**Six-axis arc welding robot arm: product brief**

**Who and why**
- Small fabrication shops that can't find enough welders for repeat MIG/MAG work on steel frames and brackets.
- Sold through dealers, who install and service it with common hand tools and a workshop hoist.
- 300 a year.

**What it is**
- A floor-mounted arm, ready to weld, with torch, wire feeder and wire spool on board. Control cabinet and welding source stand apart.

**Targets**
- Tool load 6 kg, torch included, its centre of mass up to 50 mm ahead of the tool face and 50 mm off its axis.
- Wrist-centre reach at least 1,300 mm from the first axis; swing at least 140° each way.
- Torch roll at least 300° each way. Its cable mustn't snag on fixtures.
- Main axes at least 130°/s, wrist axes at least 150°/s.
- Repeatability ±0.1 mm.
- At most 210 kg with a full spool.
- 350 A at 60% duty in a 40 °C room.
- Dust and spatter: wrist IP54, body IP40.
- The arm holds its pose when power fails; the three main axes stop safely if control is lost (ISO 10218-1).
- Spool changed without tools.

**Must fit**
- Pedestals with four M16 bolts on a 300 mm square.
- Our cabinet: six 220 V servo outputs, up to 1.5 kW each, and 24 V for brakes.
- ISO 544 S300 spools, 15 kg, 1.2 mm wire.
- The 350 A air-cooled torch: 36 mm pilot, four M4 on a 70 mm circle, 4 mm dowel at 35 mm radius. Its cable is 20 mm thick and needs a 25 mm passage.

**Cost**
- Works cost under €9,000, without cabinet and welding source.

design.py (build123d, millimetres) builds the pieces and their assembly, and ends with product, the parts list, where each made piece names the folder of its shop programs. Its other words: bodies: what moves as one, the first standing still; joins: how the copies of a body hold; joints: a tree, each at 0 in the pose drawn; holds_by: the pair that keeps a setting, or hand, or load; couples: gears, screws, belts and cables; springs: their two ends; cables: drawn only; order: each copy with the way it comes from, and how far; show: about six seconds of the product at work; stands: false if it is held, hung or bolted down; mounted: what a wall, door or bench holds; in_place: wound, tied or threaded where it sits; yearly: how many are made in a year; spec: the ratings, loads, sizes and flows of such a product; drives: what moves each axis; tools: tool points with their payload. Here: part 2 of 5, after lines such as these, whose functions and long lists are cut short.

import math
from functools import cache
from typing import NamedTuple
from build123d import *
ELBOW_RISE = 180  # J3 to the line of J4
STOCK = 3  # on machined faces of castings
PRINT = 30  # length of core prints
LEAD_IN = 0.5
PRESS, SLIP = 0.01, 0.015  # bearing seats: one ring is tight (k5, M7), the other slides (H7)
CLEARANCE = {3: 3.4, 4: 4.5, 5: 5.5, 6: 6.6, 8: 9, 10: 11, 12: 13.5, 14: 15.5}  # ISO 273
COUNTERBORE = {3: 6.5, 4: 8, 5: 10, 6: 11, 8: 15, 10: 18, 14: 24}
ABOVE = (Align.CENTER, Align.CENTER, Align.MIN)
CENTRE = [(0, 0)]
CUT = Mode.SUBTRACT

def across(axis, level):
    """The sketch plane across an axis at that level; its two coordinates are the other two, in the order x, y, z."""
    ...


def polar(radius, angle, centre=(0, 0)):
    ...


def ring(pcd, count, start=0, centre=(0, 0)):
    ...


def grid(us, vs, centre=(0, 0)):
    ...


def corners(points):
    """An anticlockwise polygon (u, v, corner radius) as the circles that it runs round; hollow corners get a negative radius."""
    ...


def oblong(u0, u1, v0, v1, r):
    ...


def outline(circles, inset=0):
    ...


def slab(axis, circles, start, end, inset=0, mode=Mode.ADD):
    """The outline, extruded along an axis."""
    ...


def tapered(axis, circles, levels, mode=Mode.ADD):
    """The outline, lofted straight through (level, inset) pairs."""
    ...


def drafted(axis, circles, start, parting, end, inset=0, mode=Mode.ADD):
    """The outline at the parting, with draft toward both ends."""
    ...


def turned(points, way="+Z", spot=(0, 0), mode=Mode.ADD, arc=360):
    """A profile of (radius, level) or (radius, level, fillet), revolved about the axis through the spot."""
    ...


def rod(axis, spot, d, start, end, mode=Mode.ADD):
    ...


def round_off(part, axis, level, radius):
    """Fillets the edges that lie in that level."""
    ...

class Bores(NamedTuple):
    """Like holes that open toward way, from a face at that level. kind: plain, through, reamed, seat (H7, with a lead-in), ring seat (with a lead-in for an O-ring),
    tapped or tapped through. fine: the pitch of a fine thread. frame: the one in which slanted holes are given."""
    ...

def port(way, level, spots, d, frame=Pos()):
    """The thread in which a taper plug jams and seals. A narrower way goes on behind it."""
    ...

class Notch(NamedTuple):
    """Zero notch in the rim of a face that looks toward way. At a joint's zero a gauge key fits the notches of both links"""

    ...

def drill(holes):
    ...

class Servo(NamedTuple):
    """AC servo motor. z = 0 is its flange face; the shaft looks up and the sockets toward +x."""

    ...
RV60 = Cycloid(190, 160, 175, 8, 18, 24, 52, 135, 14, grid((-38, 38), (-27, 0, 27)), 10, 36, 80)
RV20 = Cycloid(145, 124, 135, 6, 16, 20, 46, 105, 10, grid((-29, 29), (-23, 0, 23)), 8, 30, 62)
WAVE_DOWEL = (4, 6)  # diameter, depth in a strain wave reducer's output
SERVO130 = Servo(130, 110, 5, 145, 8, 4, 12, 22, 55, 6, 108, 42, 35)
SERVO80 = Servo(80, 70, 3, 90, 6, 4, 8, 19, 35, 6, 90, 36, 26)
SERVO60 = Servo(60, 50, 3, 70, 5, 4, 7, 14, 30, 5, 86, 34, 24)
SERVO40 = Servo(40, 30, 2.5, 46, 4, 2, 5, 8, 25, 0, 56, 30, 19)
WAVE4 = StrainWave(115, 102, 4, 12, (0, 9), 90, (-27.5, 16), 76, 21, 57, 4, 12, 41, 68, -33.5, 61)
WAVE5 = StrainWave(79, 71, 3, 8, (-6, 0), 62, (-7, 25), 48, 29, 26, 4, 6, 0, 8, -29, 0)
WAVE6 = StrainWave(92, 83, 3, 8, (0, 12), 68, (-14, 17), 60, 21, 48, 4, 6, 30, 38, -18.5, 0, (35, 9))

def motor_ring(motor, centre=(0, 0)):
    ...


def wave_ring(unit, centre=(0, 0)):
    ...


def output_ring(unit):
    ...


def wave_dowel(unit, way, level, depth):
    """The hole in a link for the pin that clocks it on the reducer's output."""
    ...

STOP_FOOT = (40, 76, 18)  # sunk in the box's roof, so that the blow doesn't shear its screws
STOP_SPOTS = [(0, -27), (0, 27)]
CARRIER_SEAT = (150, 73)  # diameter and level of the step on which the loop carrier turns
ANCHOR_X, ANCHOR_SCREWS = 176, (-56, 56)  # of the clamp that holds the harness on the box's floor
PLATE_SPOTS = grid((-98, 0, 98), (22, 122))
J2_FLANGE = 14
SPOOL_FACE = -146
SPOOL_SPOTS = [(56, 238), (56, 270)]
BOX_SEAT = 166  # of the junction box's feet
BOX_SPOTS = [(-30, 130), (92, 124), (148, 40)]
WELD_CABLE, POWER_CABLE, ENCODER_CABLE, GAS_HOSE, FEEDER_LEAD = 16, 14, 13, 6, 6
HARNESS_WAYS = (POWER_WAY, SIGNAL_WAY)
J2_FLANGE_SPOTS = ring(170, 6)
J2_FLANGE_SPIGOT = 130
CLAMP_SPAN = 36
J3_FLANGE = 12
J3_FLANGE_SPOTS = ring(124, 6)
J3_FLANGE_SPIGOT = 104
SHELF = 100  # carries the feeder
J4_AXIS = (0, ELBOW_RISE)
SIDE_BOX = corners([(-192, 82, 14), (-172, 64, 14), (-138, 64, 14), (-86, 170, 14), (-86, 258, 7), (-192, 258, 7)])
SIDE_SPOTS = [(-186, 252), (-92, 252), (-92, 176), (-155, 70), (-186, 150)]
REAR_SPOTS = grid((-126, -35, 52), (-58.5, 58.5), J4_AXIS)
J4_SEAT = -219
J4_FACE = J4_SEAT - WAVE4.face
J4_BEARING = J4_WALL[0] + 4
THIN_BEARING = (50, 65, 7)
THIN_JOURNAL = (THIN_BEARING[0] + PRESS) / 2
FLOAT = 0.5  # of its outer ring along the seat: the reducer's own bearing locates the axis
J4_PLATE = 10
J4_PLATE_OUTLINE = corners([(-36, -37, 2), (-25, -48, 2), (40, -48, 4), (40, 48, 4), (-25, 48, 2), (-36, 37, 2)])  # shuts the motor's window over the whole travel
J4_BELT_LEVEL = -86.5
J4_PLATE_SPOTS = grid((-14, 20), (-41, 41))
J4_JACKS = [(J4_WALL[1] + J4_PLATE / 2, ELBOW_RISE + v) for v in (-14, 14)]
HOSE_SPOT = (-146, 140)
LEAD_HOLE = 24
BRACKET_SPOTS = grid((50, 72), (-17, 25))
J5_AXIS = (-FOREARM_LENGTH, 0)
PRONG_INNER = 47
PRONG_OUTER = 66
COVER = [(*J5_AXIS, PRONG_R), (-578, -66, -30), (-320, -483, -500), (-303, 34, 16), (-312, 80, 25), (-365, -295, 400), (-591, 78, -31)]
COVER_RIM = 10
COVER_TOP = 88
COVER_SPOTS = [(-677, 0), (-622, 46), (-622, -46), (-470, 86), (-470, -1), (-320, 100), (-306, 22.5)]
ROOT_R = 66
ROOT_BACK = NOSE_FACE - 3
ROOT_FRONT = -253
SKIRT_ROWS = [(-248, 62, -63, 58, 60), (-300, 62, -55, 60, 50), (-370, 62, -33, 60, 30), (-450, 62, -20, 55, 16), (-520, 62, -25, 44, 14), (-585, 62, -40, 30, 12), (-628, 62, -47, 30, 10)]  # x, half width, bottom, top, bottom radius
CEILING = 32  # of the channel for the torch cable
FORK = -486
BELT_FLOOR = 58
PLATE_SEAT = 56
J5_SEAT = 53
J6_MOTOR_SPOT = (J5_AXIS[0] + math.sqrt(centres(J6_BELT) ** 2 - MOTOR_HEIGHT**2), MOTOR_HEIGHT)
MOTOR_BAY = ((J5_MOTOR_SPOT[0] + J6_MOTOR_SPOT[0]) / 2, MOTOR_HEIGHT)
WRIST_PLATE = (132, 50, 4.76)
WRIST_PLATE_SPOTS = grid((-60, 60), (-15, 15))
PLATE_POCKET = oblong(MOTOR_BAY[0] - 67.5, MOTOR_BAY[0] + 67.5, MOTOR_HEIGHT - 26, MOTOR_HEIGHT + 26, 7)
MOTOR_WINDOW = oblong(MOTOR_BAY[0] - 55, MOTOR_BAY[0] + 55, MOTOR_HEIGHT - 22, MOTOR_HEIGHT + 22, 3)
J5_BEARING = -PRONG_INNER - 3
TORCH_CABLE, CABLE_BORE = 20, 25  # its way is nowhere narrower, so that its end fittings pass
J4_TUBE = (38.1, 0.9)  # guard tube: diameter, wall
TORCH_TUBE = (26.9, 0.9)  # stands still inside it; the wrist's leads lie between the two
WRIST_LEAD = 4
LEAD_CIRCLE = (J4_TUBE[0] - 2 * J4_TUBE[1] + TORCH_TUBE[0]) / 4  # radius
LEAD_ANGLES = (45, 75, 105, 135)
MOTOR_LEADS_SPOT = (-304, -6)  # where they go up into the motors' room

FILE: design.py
ROOT_POCKET = oblong(ROOT_FRONT - 20, ROOT_FRONT, -41, 41, 9.6)  # milled from below, for the heads of the J4 screws
FOREARM_CLAMPING = [(-578, 0), (-458, 20), (-458, 64)]  # bolt it down for machining; the first two open outside, and are plugged
J5_ZERO = (-44, 14)  # a 4 mm gauge pin goes through the right prong into the wrist when that is straight


def on_both_sides(level, spots, *sizes):
    return Bores("+Y", level, spots, *sizes), Bores("-Y", -level, spots, *sizes)


FOREARM_HOLES = dict(
    pilot=Bores("+X", ROOT_BACK, CENTRE, WAVE4.output, ROOT_BACK - J4_FACE, "seat"),
    tube=Bores("+X", J4_FACE, CENTRE, J4_TUBE[0] + 0.08, J4_FACE - ROOT_FRONT),
    root=Bores("+X", J4_FACE, output_ring(WAVE4), CLEARANCE[WAVE4.output_screw], J4_FACE - ROOT_FRONT, "through"),
    dowel=wave_dowel(WAVE4, "+X", J4_FACE, WAVE_DOWEL[1] + 0.5),
    j4_zero=Notch("+X", ROOT_BACK, (0, 0), 90, ROOT_R - 8, ROOT_R),
    j5_zero=Bores("+Y", PRONG_OUTER, [(J5_AXIS[0] + J5_ZERO[0], J5_ZERO[1])], 4, PRONG_OUTER - PRONG_INNER + 1),
    j5_well=Bores("+Y", BELT_FLOOR, [J5_AXIS], WAVE5.od + 2, BELT_FLOOR - J5_SEAT),
    j5_seat=Bores("+Y", J5_SEAT, [J5_AXIS], WAVE5.body, J5_SEAT - PRONG_INNER + 1, "seat"),
    j5_case=Bores("+Y", J5_SEAT, wave_ring(WAVE5, J5_AXIS), WAVE5.screw, J5_SEAT - PRONG_INNER, "tapped through"),
    bearing=Bores("-Y", -BELT_FLOOR, [J5_AXIS], THIN_BEARING[1] + SLIP, BELT_FLOOR + J5_BEARING + FLOAT, "seat"),
    lip=Bores("-Y", J5_BEARING, [J5_AXIS], WAVE5.body, 4),
    **dict(zip(("right_location", "left_location"), on_both_sides(BELT_FLOOR, FOREARM_CLAMPING, 8, 15, "through"))),
    **dict(zip(("right_plate", "left_plate"), on_both_sides(PLATE_SEAT, [(MOTOR_BAY[0] + u, MOTOR_BAY[1] + v) for u, v in WRIST_PLATE_SPOTS], 4, 8.5, "tapped"))),
    **dict(zip(("right_cover", "left_cover"), on_both_sides(PRONG_OUTER, COVER_SPOTS, 4, 9, "tapped"))),
)


@cache
def forearm_outside():
    side = PRONG_OUTER + 2
    with BuildPart() as forearm:
        drafted("Y", COVER, -side, 0, side, -1.8)
        loft([across("X", x) * outline(corners([(-half, low, r), (half, low, r), (half - 1, high - 3, 50 if x > ROOT_FRONT else 10), (0, high, 60), (-half + 1, high - 3, 50 if x > ROOT_FRONT else 10)])) for x, half, low, high, r in SKIRT_ROWS])
        turned([(0, ROOT_BACK + 5), (ROOT_R, ROOT_BACK + 2), (ROOT_R, ROOT_FRONT, 2), (0, ROOT_FRONT)], "+X")
        for way in (-1, 1):
            tapered("Y", COVER, [(way * BELT_FLOOR, COVER_RIM + 0.4), (way * (side + 1), COVER_RIM)], CUT)
    return forearm.part


@cache
def forearm_cores():
    with BuildPart() as channel:
        loft([across("X", x) * outline(oblong(-half, half, -100, top, r)) for x, half, top, r in ((ROOT_FRONT - 2, 35, CEILING + 2, 24), (-300, 40, CEILING + 1, 18), (-380, 45, CEILING, 12), (FORK - 10, PRONG_INNER - 1, CEILING, 8))], ruled=True)
        slab("Z", oblong(-720, FORK, -PRONG_INNER, PRONG_INNER, 24), -100, 130)
    with BuildPart() as room:
        slab("Y", corners([(-474, CEILING + 6, 6), (-272, CEILING + 7, 3), (-298, 56, 6), (-300, 96, 14), (-400, 98, 40), (-474, 85, 8)]), -PRONG_INNER + 3, PRONG_INNER - 3)
        slab("Y", MOTOR_WINDOW, -PRONG_OUTER - PRINT, PRONG_OUTER + PRINT)
        rod("Z", MOTOR_LEADS_SPOT, LEAD_HOLE, CEILING - 2, CEILING + 10)
        add(channel.part)
    return [room.part]


def make_forearm():
    with BuildPart() as forearm:
        add(forearm_outside())
        for core in forearm_cores():
            add(core, mode=CUT)
        rod("X", (0, 0), 2 * ROOT_R + 4, ROOT_BACK, ROOT_BACK + 10, CUT)
        for way in (-1, 1):
            slab("Y", COVER, way * PRONG_OUTER, way * (PRONG_OUTER + 5), -4, CUT)
            slab("Y", PLATE_POCKET, way * PLATE_SEAT, way * PRONG_OUTER, mode=CUT)
        slab("Z", ROOT_POCKET, -ROOT_R - 4, CEILING + 0.5, mode=CUT)
        drill(FOREARM_HOLES)
    return forearm.part


COVER_WALL = 2.4  # formed from 3 mm sheet
VENTS = Bores("+Y", COVER_TOP, [(-324, 76), (-362, 64)], 4, COVER_WALL + 1, "through")  # in the right cover


def cover_crown(inset, top, way):
    """The raised middle of a forearm cover."""
    with BuildPart() as crown:
        tapered("Y", COVER, [(way * (PRONG_OUTER - 1), inset), (way * top, inset + 1.4)])
        round_off(crown, "Y", way * top, top - COVER_TOP + 4.5)
    return crown.part


def forearm_cover(way):
    with BuildPart() as cover:
        slab("Y", COVER, way * PRONG_OUTER, way * (PRONG_OUTER + COVER_WALL))
        add(cover_crown(COVER_RIM - 0.4, COVER_TOP, way))
        add(cover_crown(COVER_RIM - 0.4 + COVER_WALL, COVER_TOP - COVER_WALL, way), mode=CUT)
        split(bisect_by=across("Y", way * PRONG_OUTER), keep=Keep.BOTTOM if way > 0 else Keep.TOP)
        for spot in COVER_SPOTS:
            rod("Y", spot, CLEARANCE[4], way * PRONG_OUTER, way * (PRONG_OUTER + COVER_WALL), CUT)
        if way > 0:
            VENTS.cut()
    return cover.part


def make_right_cover():
    return forearm_cover(1)


def make_left_cover():
    return forearm_cover(-1)


# ---------------------------------------------------------------- wrist: origin at its centre, the flange toward -x
WRIST_R = 46
WRIST_FRONT = -100
WRIST_BACK = -68  # of the barrel
GAP_FLOOR = -55  # between the cheeks
CHEEK = (14, 44)  # inner and outer face
CHEEK_R = 40
CHEEK_OUTLINE = [(0, 0, CHEEK_R), (-64, 24, 8), (-64, -24, 8)]
J5_FACE = J5_SEAT - WAVE5.face
J6_GEARS = (17, 43)  # module 1
J6_OFFSET = -sum(J6_GEARS) / 2  # of the pinion shaft
MITRE = (20, 18)  # module 1 teeth, mounting distance
TRUNNION_SPIGOT = 35
TRUNNION_SPOTS = ring(42, 4, 45)
J6_TUBE, J6_TUBE_PILOT = 28, 32
J6_TUBE_SPOTS = ring(43, 3)
GEAR_FLOOR = -66
MITRE_SHIM = (8.05, 12, 0.5)  # behind each mitre gear; its thickness is chosen to set the mesh
CROSS_BEARING = (8, 22, 11)  # 30/8, double row angular contact
SHAFT_BEARING = (8, 22, 7)  # 608, floats
LOCATING_BEARING = (8, 24, 8)  # 628, held on its shoulder by two screws
RETAINER_SPOTS = [polar(15.3, angle, (J6_OFFSET, 0)) for angle in (-60, 60)]
J6_SEAL = (J6_TUBE, 35, 4)  # in the tool flange
CLAMP_DISC, CLAMP_SHEET = 33, 1.9  # steel, under the heads of the J5 screws
CLAMP_SEAT = CHEEK[0] + 6  # the heads lie flush in the cheek, along which the torch cable sweeps
CAP_SEAT = CHEEK[0] + 1
SPUR_PORT, MITRE_PORT = (WRIST_R, [(GEAR_FLOOR - 10, 0)]), (CHEEK_R - 1, [(0, J6_OFFSET)])  # for grease

WRIST_HOLES = dict(
    gear_room=Bores("-X", WRIST_FRONT, CENTRE, WAVE6.body, GEAR_FLOOR - WRIST_FRONT, "seat"),
    tube=Bores("-X", GEAR_FLOOR, CENTRE, J6_TUBE_PILOT, GAP_FLOOR - GEAR_FLOOR + 5, "seat"),
    tube_screws=Bores("-X", GEAR_FLOOR, J6_TUBE_SPOTS, 3, 6, "tapped"),
    shaft=Bores("-X", WRIST_FRONT, [(J6_OFFSET, 0)], SHAFT_BEARING[1] + SLIP, 92),
    shoulder=Bores("-X", WRIST_FRONT, [(J6_OFFSET, 0)], LOCATING_BEARING[1] + SLIP, GEAR_FLOOR + LOCATING_BEARING[2] - WRIST_FRONT, "seat"),
    retainers=Bores("-X", GEAR_FLOOR, RETAINER_SPOTS, 4, 8.5, "tapped"),
    j6_zero=Notch("-X", WRIST_FRONT, (0, 0), 90, WRIST_R - 6, WRIST_R),
    j6_case=Bores("-X", WRIST_FRONT, wave_ring(WAVE6), WAVE6.screw, 9, "tapped"),
    cup=Bores("+Y", CHEEK[1], CENTRE, WAVE5.body + 2, CHEEK[1] - J5_FACE - 3),
    j5_pilot=Bores("+Y", J5_FACE + 3, CENTRE, WAVE5.output, 3, "seat"),
    j5_bolts=Bores("+Y", J5_FACE, output_ring(WAVE5), CLEARANCE[WAVE5.output_screw], J5_FACE - CHEEK[0], "through"),
    dowel=wave_dowel(WAVE5, "+Y", J5_FACE, J5_FACE - CLAMP_SEAT + 1),
    j5_zero=Bores("+Y", CHEEK[1], [J5_ZERO], 4, 6),
    bevel_room=Bores("-Y", -CHEEK[1], CENTRE, TRUNNION_SPIGOT, CHEEK[1] - CAP_SEAT, "seat"),
    clamp_seat=Bores("-Y", -CHEEK[1], CENTRE, CLAMP_DISC + 0.5, CHEEK[1] + CLAMP_SEAT),
    spur_grease=port("+Z", *SPUR_PORT, 8),
    spur_way=Bores("+Z", *SPUR_PORT, 6, WRIST_R - WAVE6.body / 2 + 1, "through"),
    mitre_grease=port("+Z", *MITRE_PORT, 8),
    mitre_way=Bores("+Z", *MITRE_PORT, 6, CHEEK_R - TRUNNION_SPIGOT / 2 + 1, "through"),
    trunnion=Bores("-Y", -CHEEK[1], TRUNNION_SPOTS, 3, 8, "tapped"),
)
CLAMP_DISC_SPOTS = WRIST_HOLES["j5_bolts"].spots + WRIST_HOLES["dowel"].spots


@cache
def wrist_outside():
    side = CHEEK[1] + 2
    with BuildPart() as cheeks:
        drafted("Y", CHEEK_OUTLINE, -side, 0, side)
    with BuildPart() as wrist:
        turned([(0, WRIST_FRONT - 4.5), (WRIST_R, WRIST_FRONT - 2.5), (WRIST_R, WRIST_BACK), (WRIST_R - 16, WRIST_BACK + 20), (0, WRIST_BACK + 20)], "+X")
        add(cheeks.part)
    return wrist.part


@cache
def wrist_cores():
    with BuildPart() as gap:
        slab("Z", oblong(GAP_FLOOR, 70, -CHEEK[0], CHEEK[0], 5), -65, 65)
    with BuildPart() as room:
        rod("X", (0, 0), WAVE6.body - 2 * STOCK, WRIST_FRONT - PRINT, GEAR_FLOOR - STOCK)
    return [gap.part, room.part]


def make_wrist():
    with BuildPart() as wrist:
        add(wrist_outside())
        add(wrist_cores(), mode=CUT)
        rod("X", (0, 0), 2 * WRIST_R + 4, WRIST_FRONT - 10, WRIST_FRONT, CUT)
        for way in (-1, 1):
            slab("Y", oblong(-110, 50, -50, 50, 1), way * CHEEK[1], way * 60, mode=CUT)
        drill(WRIST_HOLES)
    return wrist.part


# ---------------------------------------------------------------- plates, boxes and brackets
SHEET = 3.04
FIT, SPIGOT_FIT = 0.04, 0.1  # play of pilots and of the motor flanges' spigots, off the shaft


def plate(circles, thickness, holes, windows=()):
    """A flat piece on z = 0, with (diameter, spots) holes."""
    with BuildPart() as flat:
        slab("Z", circles, 0, thickness)
        for window in windows:
            slab("Z", window, 0, thickness, mode=CUT)
        for d, spots in holes:
            with Locations(*spots):
                Cylinder(d / 2, thickness, align=ABOVE, mode=CUT)
    return flat.part


def washer(bore, od, thickness):
    with BuildPart() as disc:
        Cylinder(od / 2, thickness, align=ABOVE)
        Hole(bore / 2)
    return disc.part


def centred(length, width, r, centre=(0, 0)):
    return oblong(centre[0] - length / 2, centre[0] + length / 2, centre[1] - width / 2, centre[1] + width / 2, r)


# What the connector plate carries
POWER_SPOT, ENCODER_SPOT = (-33, 94), (62, 88)
WELD_SPOT, GAS_SPOT, NIPPLE_SPOT, CONTROL_SPOT = ((y, 47) for y in (-73, 41, 59, 79))
POWER_CUTOUT, POWER_SCREWS = (86, 35), grid((-51.5, 51.5), (-16, 16))  # EN 175301-801 bulkhead housing, size 16B
ENCODER_BARREL, ENCODER_SCREWS = 41.3, grid(*[(-19.84, 19.84)] * 2)  # MS3102, shell 28
WELD_THREAD, CONTROL_THREAD, BULKHEAD_PITCH = 24, 16, 1.5
BOARD = (76, 32, 1.6)  # on the outside, under a cover of its own: the cell is changed without opening the box
BOARD_OUTLINE = centred(*BOARD[:2], 2)
BOARD_SPOT = (-12, 47)
BOARD_SCREWS, BATTERY_SCREWS = [(-33.5, 11.5), (33.5, -11.5)], [(33.5, 11.5), (-33.5, -11.5)]
BOARD_SPOTS = BOARD_SCREWS + BATTERY_SCREWS
BATTERY_LEAD, BATTERY_LEAD_HOLE = (-23, 9), 8
CELL_PLUS = (26, -6)
HOLDER_SPOTS = [(CELL_PLUS[0] - 2.75, CELL_PLUS[1] - 6), (CELL_PLUS[0] - 49.23, CELL_PLUS[1] + 6)]  # of the AA cell holder
STANDOFF = (4.2, 11)
CONNECTOR_PLATE = oblong(-105, 105, 15, 129, 6)
CONNECTOR_SHEET = 4.76
BATTERY_COVER = (82, 38, 29, 2)  # length, width, height, wall
BATTERY_GAP = 0.2


def shifted(spots, centre):
    return [(centre[0] + u, centre[1] + v) for u, v in spots]


STANDOFF_SPOTS = shifted(BOARD_SPOTS, BOARD_SPOT)
CONNECTOR_WINDOW = centred(*POWER_CUTOUT, 3, POWER_SPOT)
CONNECTOR_CUTS = [(CLEARANCE[5], PLATE_SPOTS), (ENCODER_BARREL + 0.7, [ENCODER_SPOT]), (WELD_THREAD + 0.5, [WELD_SPOT]), (CONTROL_THREAD + 0.5, [CONTROL_SPOT]), (BATTERY_LEAD_HOLE, shifted([BATTERY_LEAD], BOARD_SPOT))]
CONNECTOR_HOLES = dict(
    power=Bores("+Z", CONNECTOR_SHEET, shifted(POWER_SCREWS, POWER_SPOT), 4, CONNECTOR_SHEET, "tapped through"),
    encoder=Bores("+Z", CONNECTOR_SHEET, shifted(ENCODER_SCREWS, ENCODER_SPOT), 3, CONNECTOR_SHEET, "tapped through"),
    gas=Bores("+Z", CONNECTOR_SHEET, [GAS_SPOT], 10, CONNECTOR_SHEET, "tapped through"),
    grease=Bores("+Z", CONNECTOR_SHEET, [NIPPLE_SPOT], 8, CONNECTOR_SHEET, "tapped through"),
    standoffs=Bores("+Z", CONNECTOR_SHEET, STANDOFF_SPOTS, STANDOFF[0], CONNECTOR_SHEET, "through"),
)


def make_connector_plate():
    with BuildPart() as flat:
        add(plate(CONNECTOR_PLATE, CONNECTOR_SHEET, CONNECTOR_CUTS, [CONNECTOR_WINDOW]))
        drill(CONNECTOR_HOLES)
    return flat.part


def make_battery_board():
    return plate(BOARD_OUTLINE, BOARD[2], [(3.2, BOARD_SPOTS), (2.64, HOLDER_SPOTS), (BATTERY_LEAD_HOLE, [BATTERY_LEAD])])


def battery_cover_shape(inset):
    """z = 0 is the connector plate."""
    length, width, height, _ = BATTERY_COVER
    with BuildPart() as shape:
        drafted("Z", centred(length, width, 4.5), BATTERY_GAP, BATTERY_GAP, height - inset, inset)
        round_off(shape, "Z", height - inset, 3 - inset)
    return shape.part


def make_battery_cover():
    """Its two posts stand on the board."""
    *_, height, wall = BATTERY_COVER
    foot = STANDOFF[1] - CONNECTOR_SHEET + BOARD[2]
    with BuildPart() as cover:
        add(battery_cover_shape(0))
        add(battery_cover_shape(wall), mode=CUT)
        for spot in BATTERY_SCREWS:
            turned([(0, foot), (3, foot), (3.3, height - wall), (0, height - wall)], spot=spot)
            turned([(0, foot), (CLEARANCE[3] / 2 + 0.25, foot), (CLEARANCE[3] / 2, height), (0, height)], spot=spot, mode=CUT)
    return cover.part


STOP_POST = (26, 49)  # thickness, height over the seat
STOP_OUTLINE = centred(STOP_FOOT[0] - SPIGOT_FIT, STOP_FOOT[1] - SPIGOT_FIT, 7.5)
BUFFER, BUFFER_SPOT = (25, 20), (-7, 37)  # meets the turret's lug a degree beyond the range of J1
STOP_HOLES = dict(
    seats=Bores("+Z", STOP_FOOT[2], STOP_SPOTS, COUNTERBORE[10], 4),
    screws=Bores("+Z", STOP_FOOT[2] - 4, STOP_SPOTS, CLEARANCE[10], STOP_FOOT[2] - 4, "through"),
    buffers=Bores("+Y", STOP_POST[0] / 2, [BUFFER_SPOT], 8, STOP_POST[0], "tapped through"),
)


def make_stop_block():
    with BuildPart() as block:
        slab("Z", STOP_OUTLINE, 0, STOP_POST[1])
        for way in (-1, 1):
            slab("Y", oblong(-30, 30, STOP_FOOT[2], STOP_POST[1] + 5, 1), way * STOP_POST[0] / 2, way * STOP_FOOT[1], mode=CUT)
        drill(STOP_HOLES)
    return block.part


JUNCTION = corners([(-72, 98, 10), (40, 98, 12), (133, 6, 12), (162, 6, 5), (162, -38, 10), (256, -38, 10), (256, 60, 12), (176, 160, 12), (-72, 160, 10)])
JUNCTION_TOP = 264
JUNCTION_WALL = 5
JUNCTION_UNDER = 172
JUNCTION_FLOOR = JUNCTION_UNDER + 6
LID_SPOTS = [(-65, 153), (-65, 105), (55, 153), (172, 153), (249, 57), (249, -31), (169, -31), (93, 55)]
LID_HOSE = (-36, 129)
LID_LEADS = (138, 48)
LID_SUPPLY = (0, 132)  # gas hose and feeder lead
GASKET = (2, 1.6)  # free and fitted thickness
GASKET_WINDOW = corners([(-60, 110, 6), (45, 110, 6), (138, 18, 6), (174, 18, 6), (174, -26, 6), (244, -26, 6), (244, 56, 6), (170, 148, 6), (-60, 148, 6)])
LID_LEVEL = JUNCTION_TOP + GASKET[1]
WALL_CLAMP = (-22, 232)
WALL_CLAMP_FACE = 162
WALL_CLAMP_TURN = 45
HATCH_SPOT = (54, 237)  # to the branches of the harness
HATCH, HATCH_WINDOW = centred(80, 42, 4, HATCH_SPOT), centred(52, 26, 7, HATCH_SPOT)
HATCH_SCREWS = grid((-34, 34), (-15, 15), HATCH_SPOT)
HATCH_BACK = 144
OUTLET_LEVEL = 204
WALL_OUTLET = oblong(102, 158, OUTLET_LEVEL - 11, OUTLET_LEVEL + 11, 10.9)  # the welding cable leaves at a slant
OUTLET_WALL = (153.3, 158.4)
OUTLET_LINE = ((201, 100, OUTLET_LEVEL), (102, 180, OUTLET_LEVEL))
JUNCTION_HOLES = dict(
    screws=Bores("-Z", BOX_SEAT, BOX_SPOTS, CLEARANCE[6], JUNCTION_FLOOR - BOX_SEAT, "through"),
    **{f"harness{k}": Bores("-Z", BOX_SEAT, [spot], d, JUNCTION_FLOOR - BOX_SEAT + 1) for k, (spot, d, _) in enumerate(HARNESS_WAYS)},
    lid=Bores("+Z", JUNCTION_TOP, LID_SPOTS, 5, 9, "tapped"),
    clamp=Bores("+Y", WALL_CLAMP_FACE, ring(CLAMP_SPAN, 2, WALL_CLAMP_TURN, WALL_CLAMP), 5, 9, "tapped through"),
    hatch=Bores("+Y", WALL_CLAMP_FACE, HATCH_SCREWS, 4, 9, "tapped through"),
)


@cache
def junction_outside():
    top = JUNCTION_TOP + 2
    with BuildPart() as box:
        drafted("Z", JUNCTION, JUNCTION_UNDER, top - 1, top)
        for spot, r in [(spot, 10) for spot in BOX_SPOTS] + [(spot, d / 2 + 3) for spot, d, _ in HARNESS_WAYS]:  # feet
            turned([(0, BOX_SEAT - 2), (r, BOX_SEAT - 2), (r + 0.5, JUNCTION_UNDER + 1), (0, JUNCTION_UNDER + 1)], spot=spot)
        loft([across("Z", z) * outline(oblong(WALL_CLAMP[0] - half, HATCH_SPOT[0] + 20 + half, 150, face, 3)) for z, half, face in ((WALL_CLAMP[1] - 26, 22, WALL_CLAMP_FACE + 1.5), (top, 24, WALL_CLAMP_FACE + 3))], ruled=True)
    return box.part


@cache
def junction_cores():
    top = JUNCTION_TOP + 2
    with BuildPart() as room:
        tapered("Z", JUNCTION, [(JUNCTION_FLOOR, JUNCTION_WALL + 2.4), (top, JUNCTION_WALL), (top + PRINT, JUNCTION_WALL + 1)])
        round_off(room, "Z", JUNCTION_FLOOR, 2)
        for spot in LID_SPOTS:
            turned([(0, BOX_SEAT), (7.5, BOX_SEAT), (7, top), (7.5, top + PRINT + 1), (0, top + PRINT + 1)], spot=spot, mode=CUT)
    return [room.part]


def make_junction_box():
    with BuildPart() as box:
        add(junction_outside())
        add(junction_cores(), mode=CUT)
        slab("Z", JUNCTION, BOX_SEAT - 5, BOX_SEAT, -8, CUT)
        slab("Z", oblong(-90, 270, -50, 170, 1), JUNCTION_TOP, JUNCTION_TOP + 5, mode=CUT)
        slab("Z", oblong(-90, 110, WALL_CLAMP_FACE, 175, 1), BOX_SEAT, JUNCTION_TOP, mode=CUT)
        slab("Y", HATCH_WINDOW, HATCH_BACK, WALL_CLAMP_FACE, mode=CUT)
        slab("Y", WALL_OUTLET, OUTLET_WALL[0] - 1, OUTLET_WALL[1] + 1, mode=CUT)
        drill(JUNCTION_HOLES)
    return box.part


HOSE = 28  # corrugated conduit, nominal width 23
GLAND_THREAD, GLAND_FLATS, GLAND_HEIGHT, GLAND_FLOOR = 32, 36, 24, 5  # its glands, M32 x 1.5, which lock into the corrugations
HOSE_HOLE, TURRET_LEAD_HOLE = GLAND_THREAD + 0.5, 34
HOSE_DEPTH = 18  # of its middle, under the holder's seat
ELBOW_LEADS = [(8, (3.6, -4.2)), (5, (-4.2, -4)), (7, (3.6, 4.6)), (5, (-4.2, 3))]  # power and encoder of J3, then of J4: diameter, place in the elbow's hole
TORCH_TUBE_HOLE = 33
TURRET_LEADS = [(9, (-5.5, 5.5)), (6, (-5, -5)), (9, (5.5, 5.5)), (6, (5, -5))]  # power and encoder of J1, then of J2: diameter, place in the lid's hole
SUPPLY_HOLE, SUPPLY_LEADS = 18, [(GAS_HOSE, (3.5, 0)), (FEEDER_LEAD, (-3.5, 0))]
LID_HOLES = [(CLEARANCE[5], LID_SPOTS), (HOSE_HOLE, [LID_HOSE]), (TURRET_LEAD_HOLE, [LID_LEADS]), (SUPPLY_HOLE, [LID_SUPPLY])]
SIDE_COVER = [(u, v, r + 1) for u, v, r in SIDE_BOX]
SIDE_COVER_HOLES = [(CLEARANCE[4], SIDE_SPOTS), (HOSE_HOLE, [HOSE_SPOT])]
REAR_COVER = corners([(-154, ELBOW_RISE - 44, 6), (-135, ELBOW_RISE - 64, 6), (61, ELBOW_RISE - 65, 6), (61, ELBOW_RISE + 65, 6), (-135, ELBOW_RISE + 64, 6), (-154, ELBOW_RISE + 44, 6)])
REAR_COVER_HOLES = [(CLEARANCE[4], REAR_SPOTS), (TORCH_TUBE_HOLE, [J4_AXIS])]


def make_junction_lid():
    return plate(JUNCTION, SHEET, LID_HOLES)

def make_junction_hatch():
    return plate(HATCH, SHEET, [(CLEARANCE[4], HATCH_SCREWS)])


def make_lid_gasket():
    return plate(JUNCTION, GASKET[0], LID_HOLES[:1], [GASKET_WINDOW])


def make_clamp_disc():
    with BuildPart() as disc:
        Cylinder(CLAMP_DISC / 2, CLAMP_SHEET, align=ABOVE)
        with Locations(*CLAMP_DISC_SPOTS):
            Hole(CLEARANCE[WAVE5.output_screw] / 2)
    return disc.part


def make_side_cover():
    return plate(SIDE_COVER, SHEET, SIDE_COVER_HOLES)


def make_rear_cover():
    return plate(REAR_COVER, SHEET, REAR_COVER_HOLES)


SLOT_TRAVEL = 4  # to tension the belts
J4_PLATE_HOLES = dict(
    pilot=Bores("+Z", J4_PLATE, CENTRE, SERVO60.pilot, J4_PLATE, "seat"),
    motor=Bores("+Z", J4_PLATE, motor_ring(SERVO60), SERVO60.screw, J4_PLATE, "tapped through"),
    jacks=Bores("-X", -36, [(v - ELBOW_RISE, J4_PLATE / 2) for _, v in J4_JACKS], 4, 8, "tapped"),
)


def make_j4_motor_plate():
    with BuildPart() as flat:
        slab("Z", J4_PLATE_OUTLINE, 0, J4_PLATE)
        with BuildSketch():
            with Locations(*J4_PLATE_SPOTS):
                SlotCenterToCenter(SLOT_TRAVEL, CLEARANCE[5])
        extrude(amount=J4_PLATE, mode=CUT)
        drill(J4_PLATE_HOLES)
    return flat.part


WRIST_PLATE_OUTLINE = oblong(-WRIST_PLATE[0] / 2, WRIST_PLATE[0] / 2, -WRIST_PLATE[1] / 2, WRIST_PLATE[1] / 2, 7)
WRIST_PLATE_MOTOR = (J6_MOTOR_SPOT[0] - MOTOR_BAY[0], 0)
WRIST_PLATE_SLOTS = (CLEARANCE[4] + 0.3, SLOT_TRAVEL / 2, WRIST_PLATE_SPOTS)  # width, travel
WRIST_PLATE_HOLES = [(SERVO40.pilot + 0.2, [WRIST_PLATE_MOTOR]), (SERVO40.screw, motor_ring(SERVO40, WRIST_PLATE_MOTOR))]


def make_wrist_motor_plate():
    with BuildPart() as flat:
        add(plate(WRIST_PLATE_OUTLINE, WRIST_PLATE[2], WRIST_PLATE_HOLES))
        with BuildSketch():
            with Locations(*WRIST_PLATE_SPOTS):
                SlotCenterToCenter(WRIST_PLATE_SLOTS[1], WRIST_PLATE_SLOTS[0])
        extrude(amount=WRIST_PLATE[2], mode=CUT)
    return flat.part


BRACKET_X = (38, 96, 234)  # start, start of the right flange, end
BRACKET_Y = (-60, 41)
BRACKET_FLANGE = 24
BEND_R = 3
FEEDER_X = 127
FEEDER_SPOTS = grid((-10, 30), (-18, 20), (FEEDER_X, 0))
FEEDER_BUSH = (6, 9, 5, 14)  # screw, hole, length of the sleeve, flange; keeps the welding voltage off the arm
BRACKET_HOLES = [(CLEARANCE[8], BRACKET_SPOTS), (FEEDER_BUSH[1], FEEDER_SPOTS)]
BRACKET_NOTCH = BRACKET_Y[1] - BEND_R - SHEET - 1
BRACKET_CORNER = 6
INSULATOR_SHEET = 3
FEEDER_PAD = oblong(FEEDER_X - 32, FEEDER_X + 42, -30, 32, 4)
FEEDER_FOOT = SHELF + SHEET + INSULATOR_SHEET


def make_feeder_bracket():
    (left, right), (start, notch, end) = BRACKET_Y, BRACKET_X
    with BuildPart() as bracket:
        slab("X", oblong(left, right, -2 * BRACKET_FLANGE, SHEET, BEND_R + SHEET), start, end)
        slab("X", oblong(left + SHEET, right - SHEET, -3 * BRACKET_FLANGE, 0, BEND_R), start, end, mode=CUT)
        split(bisect_by=across("Z", SHEET - BRACKET_FLANGE), keep=Keep.TOP)
        slab("Z", oblong(start - 10, notch, BRACKET_NOTCH, right + 10, 0.5), -BRACKET_FLANGE, SHEET, mode=CUT)
        fillet(bracket.edges().filter_by(Axis.Y).group_by(Axis.Z)[0], BRACKET_CORNER)
        for d, spots in BRACKET_HOLES:
            with Locations(*spots):
                Cylinder(d / 2, SHEET, align=ABOVE, mode=CUT)
    return bracket.part


def make_feeder_insulator():
    return plate(FEEDER_PAD, INSULATOR_SHEET, [(FEEDER_BUSH[1], FEEDER_SPOTS)])


# ---------------------------------------------------------------- guide of the J1 harness
# Power and signals go opposite ways round the pedestal, turn over one roller each and come back on top of the others. The two loops pull the
# carrier round at half the turret's speed, so each line is laid on the floor and lifted off it again, and nothing slides.
CARRIER = (CARRIER_SEAT[0] + 0.8, 193, 24)  # bore, outside, height
ROLLER_LEVEL = CARRIER_SEAT[1] + CARRIER[2] / 2
ROLLER_ANGLES = range(-120, 181, 60)
AXLE = (10, 30, 8, 13, 16, 7)  # ISO 7379 shoulder screw: shoulder and its length, thread and its length, head and its height
AXLE_SEAT = CARRIER[1] / 2 - 0.5
ROLLER_START = AXLE_SEAT + 1
ROLLER_TREAD, ROLLER_RIM, ROLLER_WALL, LANE_PLAY = 80, 88, 1.6, 0.5
ROLLER_LANES = (POWER_CABLE + LANE_PLAY, WELD_CABLE + LANE_PLAY)  # widths of the inner and the outer one
ROLLER_WIDTH = sum(ROLLER_LANES) + 3 * ROLLER_WALL
ROLLER_GROOVES = [(start, start + lane) for start, lane in zip((ROLLER_WALL, 2 * ROLLER_WALL + ROLLER_LANES[0]), ROLLER_LANES)]
ROLLER_FLOAT = 0.3  # under the axle's head
ROLLER_BORE, ROLLER_RECESS = AXLE[0] + 0.2, (AXLE[4] + 1, ROLLER_START + ROLLER_WIDTH - AXLE_SEAT - AXLE[1] + ROLLER_FLOAT)
INNER_LANE, OUTER_LANE = (ROLLER_START + sum(groove) / 2 for groove in ROLLER_GROOVES)
CARRIER_INSIDE = [(CARRIER[0] / 2 + 1, 0), (CARRIER[0] / 2, 1), (CARRIER[0] / 2, CARRIER[2])]
AXLE_THREADS = [Bores("+X", AXLE_SEAT, [(0, CARRIER[2] / 2)], AXLE[2], AXLE_SEAT - CARRIER[0] / 2 + 0.5, "tapped through", frame=Rot(0, 0, angle)) for angle in ROLLER_ANGLES]
# Each line of the harness: diameter, place across the clamp, radius of its lane
WELD_LINE, POWER_LINE, ENCODER_LINE = (WELD_CABLE, -36, OUTER_LANE), (POWER_CABLE, -16, INNER_LANE), (ENCODER_CABLE, 38, OUTER_LANE)
GREASE_LINE, GAS_LINE, CONTROL_LINE = (6, 0, 0), (GAS_HOSE, 11, INNER_LANE - 3.5), (FEEDER_LEAD, 22, INNER_LANE + 3.5)
HARNESS_CLAMP = (132, 26, 14)  # length, height, thickness
CLAMP_SQUEEZE = 0.3  # its grooves are that much shallower than the lines, which the rubber pad presses into them
CLAMP_PROFILE = [
    *[circle for d, y, _ in (WELD_LINE, POWER_LINE, GREASE_LINE, GAS_LINE, CONTROL_LINE, ENCODER_LINE) for circle in ((y - d / 2 - 1, 1, 1), (y, d / 2 - CLAMP_SQUEEZE, -d / 2), (y + d / 2 + 1, 1, 1))],
    *corners([(HARNESS_CLAMP[0] / 2 * u, HARNESS_CLAMP[1] * v, 2) for u, v in ((1, 0), (1, 1), (-1, 1), (-1, 0))]),
]
CLAMP_THREADS = Bores("-Y", 0, [(y, HARNESS_CLAMP[2] / 2) for y in ANCHOR_SCREWS], 6, 18, "tapped")
CLAMP_PAD, CLAMP_PAD_HOLES = centred(24, HARNESS_CLAMP[0], 3), [(CLEARANCE[6], [(0, y) for y in ANCHOR_SCREWS])]


def make_loop_carrier():
    with BuildPart() as carrier:
        turned([(CARRIER[1] / 2, 0), (CARRIER[1] / 2, CARRIER[2]), *CARRIER_INSIDE[::-1]])
        with PolarLocations(AXLE_SEAT + 1, len(ROLLER_ANGLES)):  # a flat for each axle's shoulder
            Box(2, 30, CARRIER[2], align=ABOVE, mode=CUT)
        for thread in AXLE_THREADS:
            thread.cut()
    return carrier.part


def make_loop_roller():
    tread, rim = ROLLER_TREAD / 2, ROLLER_RIM / 2
    with BuildPart() as roller:
        turned([(0, 0), (rim, 0), *[p for start, end in ROLLER_GROOVES for p in ((rim, start), (tread, start), (tread, end), (rim, end))], (rim, ROLLER_WIDTH), (0, ROLLER_WIDTH)])
        with Locations((0, 0, ROLLER_WIDTH)):
            CounterBoreHole(ROLLER_BORE / 2, ROLLER_RECESS[0] / 2, ROLLER_RECESS[1])
    return roller.part


def make_harness_clamp():
    with BuildPart() as clamp:
        slab("Z", CLAMP_PROFILE, 0, HARNESS_CLAMP[2])
        CLAMP_THREADS.cut()
    return clamp.part


def make_harness_pad():
    return plate(CLAMP_PAD, GASKET[0], CLAMP_PAD_HOLES)


# ---------------------------------------------------------------- spool
SPOOL_CENTRE = (113, 428)
SPOOL_PLATE = 7.94
SPOOL_BACK = SPOOL_FACE - SPOOL_PLATE
SPOOL = (236, 50.5, 103)  # flange, bore, width; the holder also takes the 300 flange of an ISO 544 S300 spool
SPOOL_COVER = (158, 61, 1.2)  # radius, depth, wall as formed from 2 mm sheet
SPOOL_CASE = 2 * SPOOL_COVER[1] + 0.8  # both covers, and the gap between their rims
SPINDLE_D, SPINDLE_FLATS = 20, 17
SPINDLE_WINDOW = (SPINDLE_D + 0.3, SPINDLE_FLATS + 0.3, 4)  # keys the spindle in the bracket, and the drag washer on the spindle
SPINDLE_COLLAR = 3
DRAG_DISC = (50, 3, 2.8)  # diameter, free and fitted thickness
HUB_FLANGE = (106, 6)
HUB_START = SPINDLE_COLLAR + DRAG_DISC[2]
SPOOL_START = HUB_START + HUB_FLANGE[1]
SPOOL_END = SPOOL_START + SPOOL[2]
GUIDE_END = 322
GUIDE = corners([(270, 473, 3), (342, 456, 3), (GUIDE_END, 489, 12), (GUIDE_END, 510, 4), (250, 522, 3)])
GUIDE_WIDTH = 62
GUIDE_SPOTS = [(281, 483), (308, 477)]
WIRE_OUT = (SPOOL_BACK - 48, 500)  # y, z
WIRE_ANGLE = math.degrees(math.asin((WIRE_OUT[1] - SPOOL_CENTRE[1]) / SPOOL_COVER[0]))
SPOOL_BRACKET = [(56, 240, 20), (106, 330, -30), (136, 415, 34), (312, 480, 16), (268, 500, 14), (100, 436, 36), (56, 330, 20)]
SPOOL_BRACKET_HOLES = [(CLEARANCE[10], SPOOL_SPOTS), (9, GUIDE_SPOTS)]
SPOOL_BRACKET_WINDOW = centred(*SPINDLE_WINDOW, SPOOL_CENTRE)
TRAY_SCREWS = (80, (-10, 210))  # radius, and angles from the wire's way out
TRAY_SPOTS = [polar(TRAY_SCREWS[0], angle) for angle in TRAY_SCREWS[1]]
TRAY_THREADS = Bores("+Z", SPOOL_PLATE, [polar(TRAY_SCREWS[0], WIRE_ANGLE + angle, SPOOL_CENTRE) for angle in TRAY_SCREWS[1]], 5, SPOOL_PLATE, "tapped through")
TRAY_HOLE = DRAG_DISC[0] + 2  # the spindle's collar bears through it on the bracket
COVER_WIRE_HOLE = Bores("+X", SPOOL_COVER[0], [(0, SPOOL_BACK - WIRE_OUT[0])], 10, 4, "through")
TRAY_WIRE_RISE = 4  # toward the side from which the wire comes: off a full or an empty spool it bears on the guide only
TRAY_WIRE_HOLE = Bores("+X", SPOOL_COVER[0], [(TRAY_WIRE_RISE, SPOOL_BACK - WIRE_OUT[0])], 18, 4, "through")
GUIDE_HOLES = dict(
    screws=Bores("-Z", 0, GUIDE_SPOTS, 8, 20, "tapped"),
    fitting=Bores("+X", GUIDE_END, [(WIRE_OUT[1], SPOOL_BACK - WIRE_OUT[0])], 10, 22, "tapped"),
    wire=Bores("+X", GUIDE_END, [(WIRE_OUT[1], SPOOL_BACK - WIRE_OUT[0])], 8, 72, "through"),
)


def make_spool_bracket():
    with BuildPart() as bracket:
        add(plate(SPOOL_BRACKET, SPOOL_PLATE, SPOOL_BRACKET_HOLES, [SPOOL_BRACKET_WINDOW]))
        TRAY_THREADS.cut()
    return bracket.part


def make_wire_guide():
    with BuildPart() as guide:
        slab("Z", GUIDE, 0, GUIDE_WIDTH)
        drill(GUIDE_HOLES)
    return guide.part


def spool_cover_shape(inset):
    r, depth = SPOOL_COVER[0] - inset, SPOOL_COVER[1]
    return [(0, inset), (r - 3, inset, 12 - inset), (r, depth), (0, depth)]


def spool_shell(wire_hole, *holes):
    with BuildPart() as cover:
        turned(spool_cover_shape(0))
        turned(spool_cover_shape(SPOOL_COVER[2]), mode=CUT)
        for d, spots in holes:
            with Locations(*spots):
                Hole(d / 2)
        wire_hole.cut()
    return cover.part


def make_spool_cover():
    return spool_shell(COVER_WIRE_HOLE, (CLEARANCE[8], CENTRE))


def make_spool_tray():
    """The half of the case that stays on the bracket."""
    return spool_shell(TRAY_WIRE_HOLE, (TRAY_HOLE, CENTRE), (CLEARANCE[5], TRAY_SPOTS))


# The spool sits on a hub, which takes it along by a pin; a hand nut holds it there. Inside the hub a lock nut sets a spring (12 to 83 N),
# which presses the hub on the felt through a keyed washer. A change of spool leaves that setting alone
STEM, STEM_THREAD = 16, 36
SPINDLE_SPIGOT, SPINDLE_SHOULDER, SPINDLE_END = -7, 80, SPOOL_CASE - SPOOL_COVER[2]  # z = 0 is the bracket's face, for the hub too
HUB_FLOOR = 68
SPINDLE = [
    (SPINDLE_D / 2 - LEAD_IN, SPINDLE_SPIGOT), (SPINDLE_D / 2, SPINDLE_SPIGOT + LEAD_IN), (SPINDLE_D / 2, 0), (DRAG_DISC[0] / 2, 0), (DRAG_DISC[0] / 2, SPINDLE_COLLAR), (SPINDLE_D / 2, SPINDLE_COLLAR),
    (SPINDLE_D / 2, SPINDLE_SHOULDER - 1), (SPINDLE_D / 2 - 1, SPINDLE_SHOULDER), (STEM / 2, SPINDLE_SHOULDER), (STEM / 2, SPINDLE_END - 1), (STEM / 2 - 1, SPINDLE_END),
]
SPINDLE_FLAT_SPANS = [(SPINDLE_SPIGOT, 0), (SPINDLE_SHOULDER, HUB_FLOOR - 3)]
SPINDLE_HOLES = dict(back=Bores("-Z", SPINDLE_SPIGOT, CENTRE, 10, 25, "tapped"), front=Bores("+Z", SPINDLE_END, CENTRE, 8, 21, "tapped"))
SPINDLE_WASHER = (10.5, 28, 4)  # DIN 6340 M10
DRAG_WASHER = 36
DRAG_SPRING = (2.2, 26, 3, 30, 21)  # wire, outside, active coils, free and fitted length: 53 N
SPRING_SEAT = HUB_FLOOR + SHEET
SPRING_WASHER = (17, 30, 3)  # ISO 7089 M16
DRAG_NUT = (24, 19.6)  # ISO 7040 M16: across flats, height
HUB_D, HUB_END = 50, SPOOL_END - 1
HUB_THREAD, HUB_PITCH, HUB_RUN_OUT = 42, 3, 5
HUB_BORE, HUB_ROOM = SPINDLE_D + 0.25, HUB_THREAD - HUB_PITCH
HUB_THREADED = (HUB_END - HUB_RUN_OUT, HUB_END - 26)
HUB_OUTSIDE = [(HUB_FLANGE[0] / 2, HUB_START), (HUB_FLANGE[0] / 2, SPOOL_START), (HUB_D / 2, SPOOL_START), (HUB_D / 2, HUB_END - 1), (HUB_D / 2 - 1, HUB_END)]
HUB_INSIDE = [(HUB_THREAD / 2 + 0.25, HUB_END), (HUB_THREAD / 2 + 0.25, HUB_THREADED[0]), (HUB_ROOM / 2, HUB_THREADED[0]), (HUB_ROOM / 2, HUB_FLOOR), (HUB_BORE / 2, HUB_FLOOR), (HUB_BORE / 2, HUB_START)]
DRIVE_SPOT, DRIVE_HOLE, DRIVE_PIN = (0, 44.5), 10, (8, 16)  # the driving hole of an ISO 544 spool
HUB_PIN_HOLE = Bores("+Z", SPOOL_START, [DRIVE_SPOT], DRIVE_PIN[0] - 0.1, HUB_FLANGE[1], "through")
RETAINER_FLANGE, RETAINER_DEPTH, RETAINER_BORE = (70, 5.5), 22, 31
RETAINER_OUTSIDE = [(HUB_THREAD / 2 - 2, -RETAINER_DEPTH), (HUB_THREAD / 2, 2 - RETAINER_DEPTH), (HUB_THREAD / 2, 0), (RETAINER_FLANGE[0] / 2, 0), (RETAINER_FLANGE[0] / 2, RETAINER_FLANGE[1])]
RETAINER_GRIPS = Bores("+Z", RETAINER_FLANGE[1], ring(80, 6), 20, RETAINER_FLANGE[1] + 0.5)


def make_spool_spindle():
    with BuildPart() as spindle:
        turned([(0, SPINDLE_SPIGOT), *SPINDLE, (0, SPINDLE_END)])
        for span in SPINDLE_FLAT_SPANS:
            for way in (-1, 1):
                slab("Z", centred(SPINDLE_D, 4, 1, (0, way * (SPINDLE_FLATS / 2 + 2))), *span, mode=CUT)
        drill(SPINDLE_HOLES)
    return spindle.part


def make_spool_hub():
    with BuildPart() as hub:
        turned(HUB_OUTSIDE + HUB_INSIDE)
        rod("Z", (0, 0), HUB_THREAD, *HUB_THREADED, CUT)
        HUB_PIN_HOLE.cut()
    return hub.part


def make_spool_retainer():
    """The hand nut; z = 0 bears on the spool."""
    with BuildPart() as nut:
        turned([(0, -RETAINER_DEPTH), *RETAINER_OUTSIDE, (0, RETAINER_FLANGE[1])])
        Hole(RETAINER_BORE / 2)
        RETAINER_GRIPS.cut()
    return nut.part


def make_drag_washer():
    with BuildPart() as disc:
        Cylinder(DRAG_WASHER / 2, SHEET, align=ABOVE)
        slab("Z", centred(*SPINDLE_WINDOW), 0, SHEET, mode=CUT)
    return disc.part


def make_drag_spring():
    wire, outside, *_, length = DRAG_SPRING
    return washer(outside - 2 * wire, outside, length)


def make_drag_disc():
    return washer(SPINDLE_D + 0.5, *DRAG_DISC[:2])


# ---------------------------------------------------------------- turned drive parts inside
SEAL_WIDTH = 7


class MotorFlange(NamedTuple):
    """z = 0 is the motor's face; the spigot looks up."""

    od: float
    thickness: float
    spigot: float
    seal: tuple
    motor: Servo
    spots: list

    def outside(self):
        r, s, t = self.od / 2, (self.spigot - SPIGOT_FIT) / 2, self.thickness
        return [(r - 1, 0), (r, 1), (r, t), (s, t), (s, t + 9), (s - 1, t + 10)]

    def inside(self):
        p, s, top, low = self.motor.pilot / 2, self.seal[1] / 2, self.thickness + 10, self.motor.pilot_length + 1
        return [(p + LEAD_IN, 0), (p, LEAD_IN), (p, low), (s - 4, low), (s - 4, top - SEAL_WIDTH), (s, top - SEAL_WIDTH), (s, top - LEAD_IN), (s + LEAD_IN, top)]

    def holes(self):
        m, deep = self.motor.screw, self.motor.screw + 0.5
        motor = Bores("-Z", 0, motor_ring(self.motor), m, 14, "tapped through" if self.motor.pcd > self.spigot else "tapped")
        return dict(seats=Bores("-Z", 0, self.spots, COUNTERBORE[m], deep), screws=Bores("-Z", deep, self.spots, CLEARANCE[m], self.thickness - deep, "through"), motor=motor)


J2_MOTOR_FLANGE = MotorFlange(190, J2_FLANGE, J2_FLANGE_SPIGOT, (RV60.hub, 52), SERVO130, J2_FLANGE_SPOTS)
J3_MOTOR_FLANGE = MotorFlange(146, J3_FLANGE, J3_FLANGE_SPIGOT, (RV20.hub, 47), SERVO80, J3_FLANGE_SPOTS)


def motor_flange(size):
    with BuildPart() as flange:
        turned(size.outside() + size.inside()[::-1])
        drill(size.holes())
    return flange.part


def make_j2_motor_flange():
    return motor_flange(J2_MOTOR_FLANGE)


def make_j3_motor_flange():
    return motor_flange(J3_MOTOR_FLANGE)


PULLEY_HUB = (6.5, 13.5)  # from the belt's middle
J4_INPUT = J4_SEAT - WAVE4.input_end
J4_SHOULDER = J4_BEARING - J4_INPUT
J4_PULLEY_SEAT = J4_BELT_LEVEL - PULLEY_HUB[0] - J4_INPUT
J4_SHAFT_END = J4_PULLEY_SEAT + sum(PULLEY_HUB) + 1.5
J4_PULLEY_BORE, J4_PULLEY_HUB = 48, 64
J4_KEY, J4_KEYWAY = (5, 3, 18), (1.9, 1.2)  # DIN 6885-3: width, height, length; depth in the shaft and in the hub
J4_KEY_FLOOR = J4_PULLEY_BORE / 2 - J4_KEYWAY[0]
J4_KEY_MIDDLE = J4_PULLEY_SEAT + 1.5 + J4_KEY[2] / 2
J4_KEY_OUTLINE = centred(J4_KEY[0], J4_KEY[2], J4_KEY[0] / 2 - 0.05, (0, J4_KEY_MIDDLE))
J4_SHAFT_FLANGE = (72, 6)
J4_SHAFT_OUTSIDE = [
    (J4_SHAFT_FLANGE[0] / 2 - LEAD_IN, -3), (J4_SHAFT_FLANGE[0] / 2, -2.5), (J4_SHAFT_FLANGE[0] / 2, J4_SHAFT_FLANGE[1]), (26.5, J4_SHAFT_FLANGE[1]), (26.5, J4_SHOULDER), (THIN_JOURNAL, J4_SHOULDER), (THIN_JOURNAL, J4_SHOULDER + 8),
    (24.9, J4_SHOULDER + 9), (24.9, J4_PULLEY_SEAT), (J4_PULLEY_BORE / 2 - 0.01, J4_PULLEY_SEAT), (J4_PULLEY_BORE / 2 - 0.01, J4_SHAFT_END - LEAD_IN), (J4_PULLEY_BORE / 2 - 0.51, J4_SHAFT_END),
]
J4_SHAFT_INSIDE = [(WAVE4.input / 2 + LEAD_IN, -3), (WAVE4.input / 2, -2.5), (WAVE4.input / 2, 0), (WAVE4.bore / 2, 0), (WAVE4.bore / 2, J4_SHAFT_END)]
J4_SHAFT_HOLES = dict(screws=Bores("-Z", 0, ring(WAVE4.input_pcd, 6), CLEARANCE[3], J4_SHAFT_FLANGE[1], "through"))


def make_j4_input_shaft():
    with BuildPart() as shaft:
        turned(J4_SHAFT_OUTSIDE + J4_SHAFT_INSIDE[::-1])
        slab("Y", J4_KEY_OUTLINE, J4_KEY_FLOOR, J4_PULLEY_BORE / 2 + 1, mode=CUT)
        drill(J4_SHAFT_HOLES)
    return shaft.part


def make_j4_key():
    with BuildPart() as key:
        slab("Y", J4_KEY_OUTLINE, 0, J4_KEY[1])
    return key.part


J4_TUBE_FRONT, J4_TUBE_LENGTH = ROOT_FRONT - 6, 194
TORCH_TUBE_FRONT, TORCH_TUBE_LENGTH = -318, 290
GUIDE_RING = (45, 5, 5)  # outside, length over the guard tube and ahead of it
GUIDE_RING_SEAT = J4_TUBE[0] / 2 + 0.06  # radius, with room for the glue
GUIDE_RING_INSIDE = [(GUIDE_RING_SEAT + LEAD_IN, -GUIDE_RING[1]), (GUIDE_RING_SEAT, LEAD_IN - GUIDE_RING[1]), (GUIDE_RING_SEAT, 0), (TORCH_TUBE[0] / 2 + 0.2, 0), (TORCH_TUBE[0] / 2 + 0.2, GUIDE_RING[2])]
GUIDE_RING_HOLES = Bores("+Z", GUIDE_RING[2], [polar(LEAD_CIRCLE, -angle) for angle in LEAD_ANGLES], WRIST_LEAD + 1.5, GUIDE_RING[2], "through")
TOOL_FLANGE = (88, -3, 10)  # diameter, from and to, on the J6 output
J6_FACE = WRIST_FRONT - WAVE6.face
# The J6 guard tube is piloted and bolted in the wrist, where the torch cable bends over its bell mouth. z = 0 is the gear room's floor
J6_TUBE_MOUTH, J6_TUBE_END = GEAR_FLOOR - GAP_FLOOR, GEAR_FLOOR - J6_FACE + 6.5
J6_TUBE_FLANGE = (50, 3, 17)  # diameter, thickness, and its flat beside the pinion's bearing
J6_TUBE_SEAT = (J6_TUBE_PILOT - SLIP) / 2
J6_TUBE_OUTSIDE = [
    (J6_TUBE_SEAT - 0.3, J6_TUBE_MOUTH), (J6_TUBE_SEAT, J6_TUBE_MOUTH + 0.8), (J6_TUBE_SEAT, 0), (J6_TUBE_FLANGE[0] / 2, 0), (J6_TUBE_FLANGE[0] / 2, J6_TUBE_FLANGE[1]),
    (J6_TUBE / 2, J6_TUBE_FLANGE[1]), (J6_TUBE / 2, J6_TUBE_END - 2), (J6_TUBE / 2 - 0.7, J6_TUBE_END),
]
J6_TUBE_INSIDE = [(CABLE_BORE / 2, J6_TUBE_MOUTH, 2.8), (CABLE_BORE / 2, J6_TUBE_END - 0.3), (CABLE_BORE / 2 + 0.3, J6_TUBE_END)]
J6_TUBE_HOLES = Bores("+Z", J6_TUBE_FLANGE[1], J6_TUBE_SPOTS, CLEARANCE[3], J6_TUBE_FLANGE[1], "through")


def make_j4_guard_tube():
    return washer(J4_TUBE[0] - 2 * J4_TUBE[1], J4_TUBE[0], J4_TUBE_LENGTH)


def make_torch_tube():
    return washer(TORCH_TUBE[0] - 2 * TORCH_TUBE[1], TORCH_TUBE[0], TORCH_TUBE_LENGTH)


def make_lead_guide():
    """Glued over the guard tube's front end, which is z = 0. It bears the torch tube, and keeps the wrist's four leads apart."""
    outside, skirt, web = GUIDE_RING
    with BuildPart() as guide:
        turned([(outside / 2, -skirt), (outside / 2, web), *GUIDE_RING_INSIDE[::-1]])
        GUIDE_RING_HOLES.cut()
    return guide.part


def make_j6_guard_tube():
    d, thickness, flat = J6_TUBE_FLANGE
    with BuildPart() as tube:
        turned(J6_TUBE_OUTSIDE + J6_TUBE_INSIDE[::-1])
        slab("Z", oblong(-d, -flat, -d, d, 1), 0, thickness, mode=CUT)
        J6_TUBE_HOLES.cut()
    return tube.part


MITRE_BEARINGS = MITRE[1] + MITRE_SHIM[2]  # where the bearings begin, from the cones' apex
BELT_LEVEL = PLATE_SEAT + 12.5
TRUNNION_SEAT = MITRE_BEARINGS - J6_OFFSET - CHEEK[1]  # z = 0 is the cheek's face
TRUNNION_BORE = (CROSS_BEARING[1] - PRESS) / 2
TRUNNION_SHOULDER = THIN_BEARING[2] - J5_BEARING - CHEEK[1]
TRUNNION_END = TRUNNION_SHOULDER + 4
TRUNNION_OUTSIDE = [(17, -2.5), ((TRUNNION_SPIGOT - FIT) / 2, -2), ((TRUNNION_SPIGOT - FIT) / 2, 0), (THIN_JOURNAL - LEAD_IN, 0), (THIN_JOURNAL, LEAD_IN), (THIN_JOURNAL, TRUNNION_SHOULDER), (27, TRUNNION_SHOULDER), (27, TRUNNION_END)]
TRUNNION_INSIDE = [(11.5, -2.5), (11.5, TRUNNION_SEAT - LEAD_IN), (TRUNNION_BORE, TRUNNION_SEAT), (TRUNNION_BORE, TRUNNION_SEAT + CROSS_BEARING[2]), (9, TRUNNION_SEAT + CROSS_BEARING[2]), (9, TRUNNION_END)]
TRUNNION_HOLES = dict(seats=Bores("+Z", TRUNNION_END, TRUNNION_SPOTS, COUNTERBORE[3], 3.2), screws=Bores("+Z", TRUNNION_END - 3.2, TRUNNION_SPOTS, CLEARANCE[3], TRUNNION_END - 3.2, "through"))


def make_trunnion():
    with BuildPart() as trunnion:
        turned(TRUNNION_OUTSIDE + TRUNNION_INSIDE[::-1])
        drill(TRUNNION_HOLES)
    return trunnion.part


FLAT = 3.5  # from the axis, under the set screws
JOURNAL = (SHAFT_BEARING[0] + 0.009) / 2  # m5
MITRE_SCREW = 13  # from the cone's apex, which is z = 0 of both shafts
CROSS_COLLAR = (MITRE_BEARINGS + CROSS_BEARING[2], BELT_LEVEL + J6_OFFSET - PULLEY_HUB[0])
CROSS_END = BELT_LEVEL + J6_OFFSET + PULLEY_HUB[1]
CROSS_SHAFT = [(3.5, 8), (JOURNAL, 8.5), (JOURNAL, CROSS_COLLAR[0]), (5.25, CROSS_COLLAR[0]), (5.25, CROSS_COLLAR[1]), (4, CROSS_COLLAR[1]), (4, CROSS_END - LEAD_IN), (3.5, CROSS_END)]
CROSS_FLATS = [(8, 16), (CROSS_END - 7, CROSS_END)]
PINION_COLLAR = -GEAR_FLOOR
SPACER = (8.1, 11, PINION_COLLAR - LOCATING_BEARING[2] - MITRE_BEARINGS - SHAFT_BEARING[2])  # between the inner rings
J6_MESH = (72, 82)  # ahead of the wrist centre
PINION_SHAFT = [(3.5, 8), (JOURNAL, 8.5), (JOURNAL, PINION_COLLAR), (5.5, PINION_COLLAR), (5.5, J6_MESH[0] - 1.5), (7, J6_MESH[0])]
BACKLASH = 0.06


def flats(spans):
    for start, end in spans:
        with Locations((FLAT, 0, start)):
            Box(2, 8, end - start, align=(Align.MIN, Align.CENTER, Align.MIN), mode=CUT)
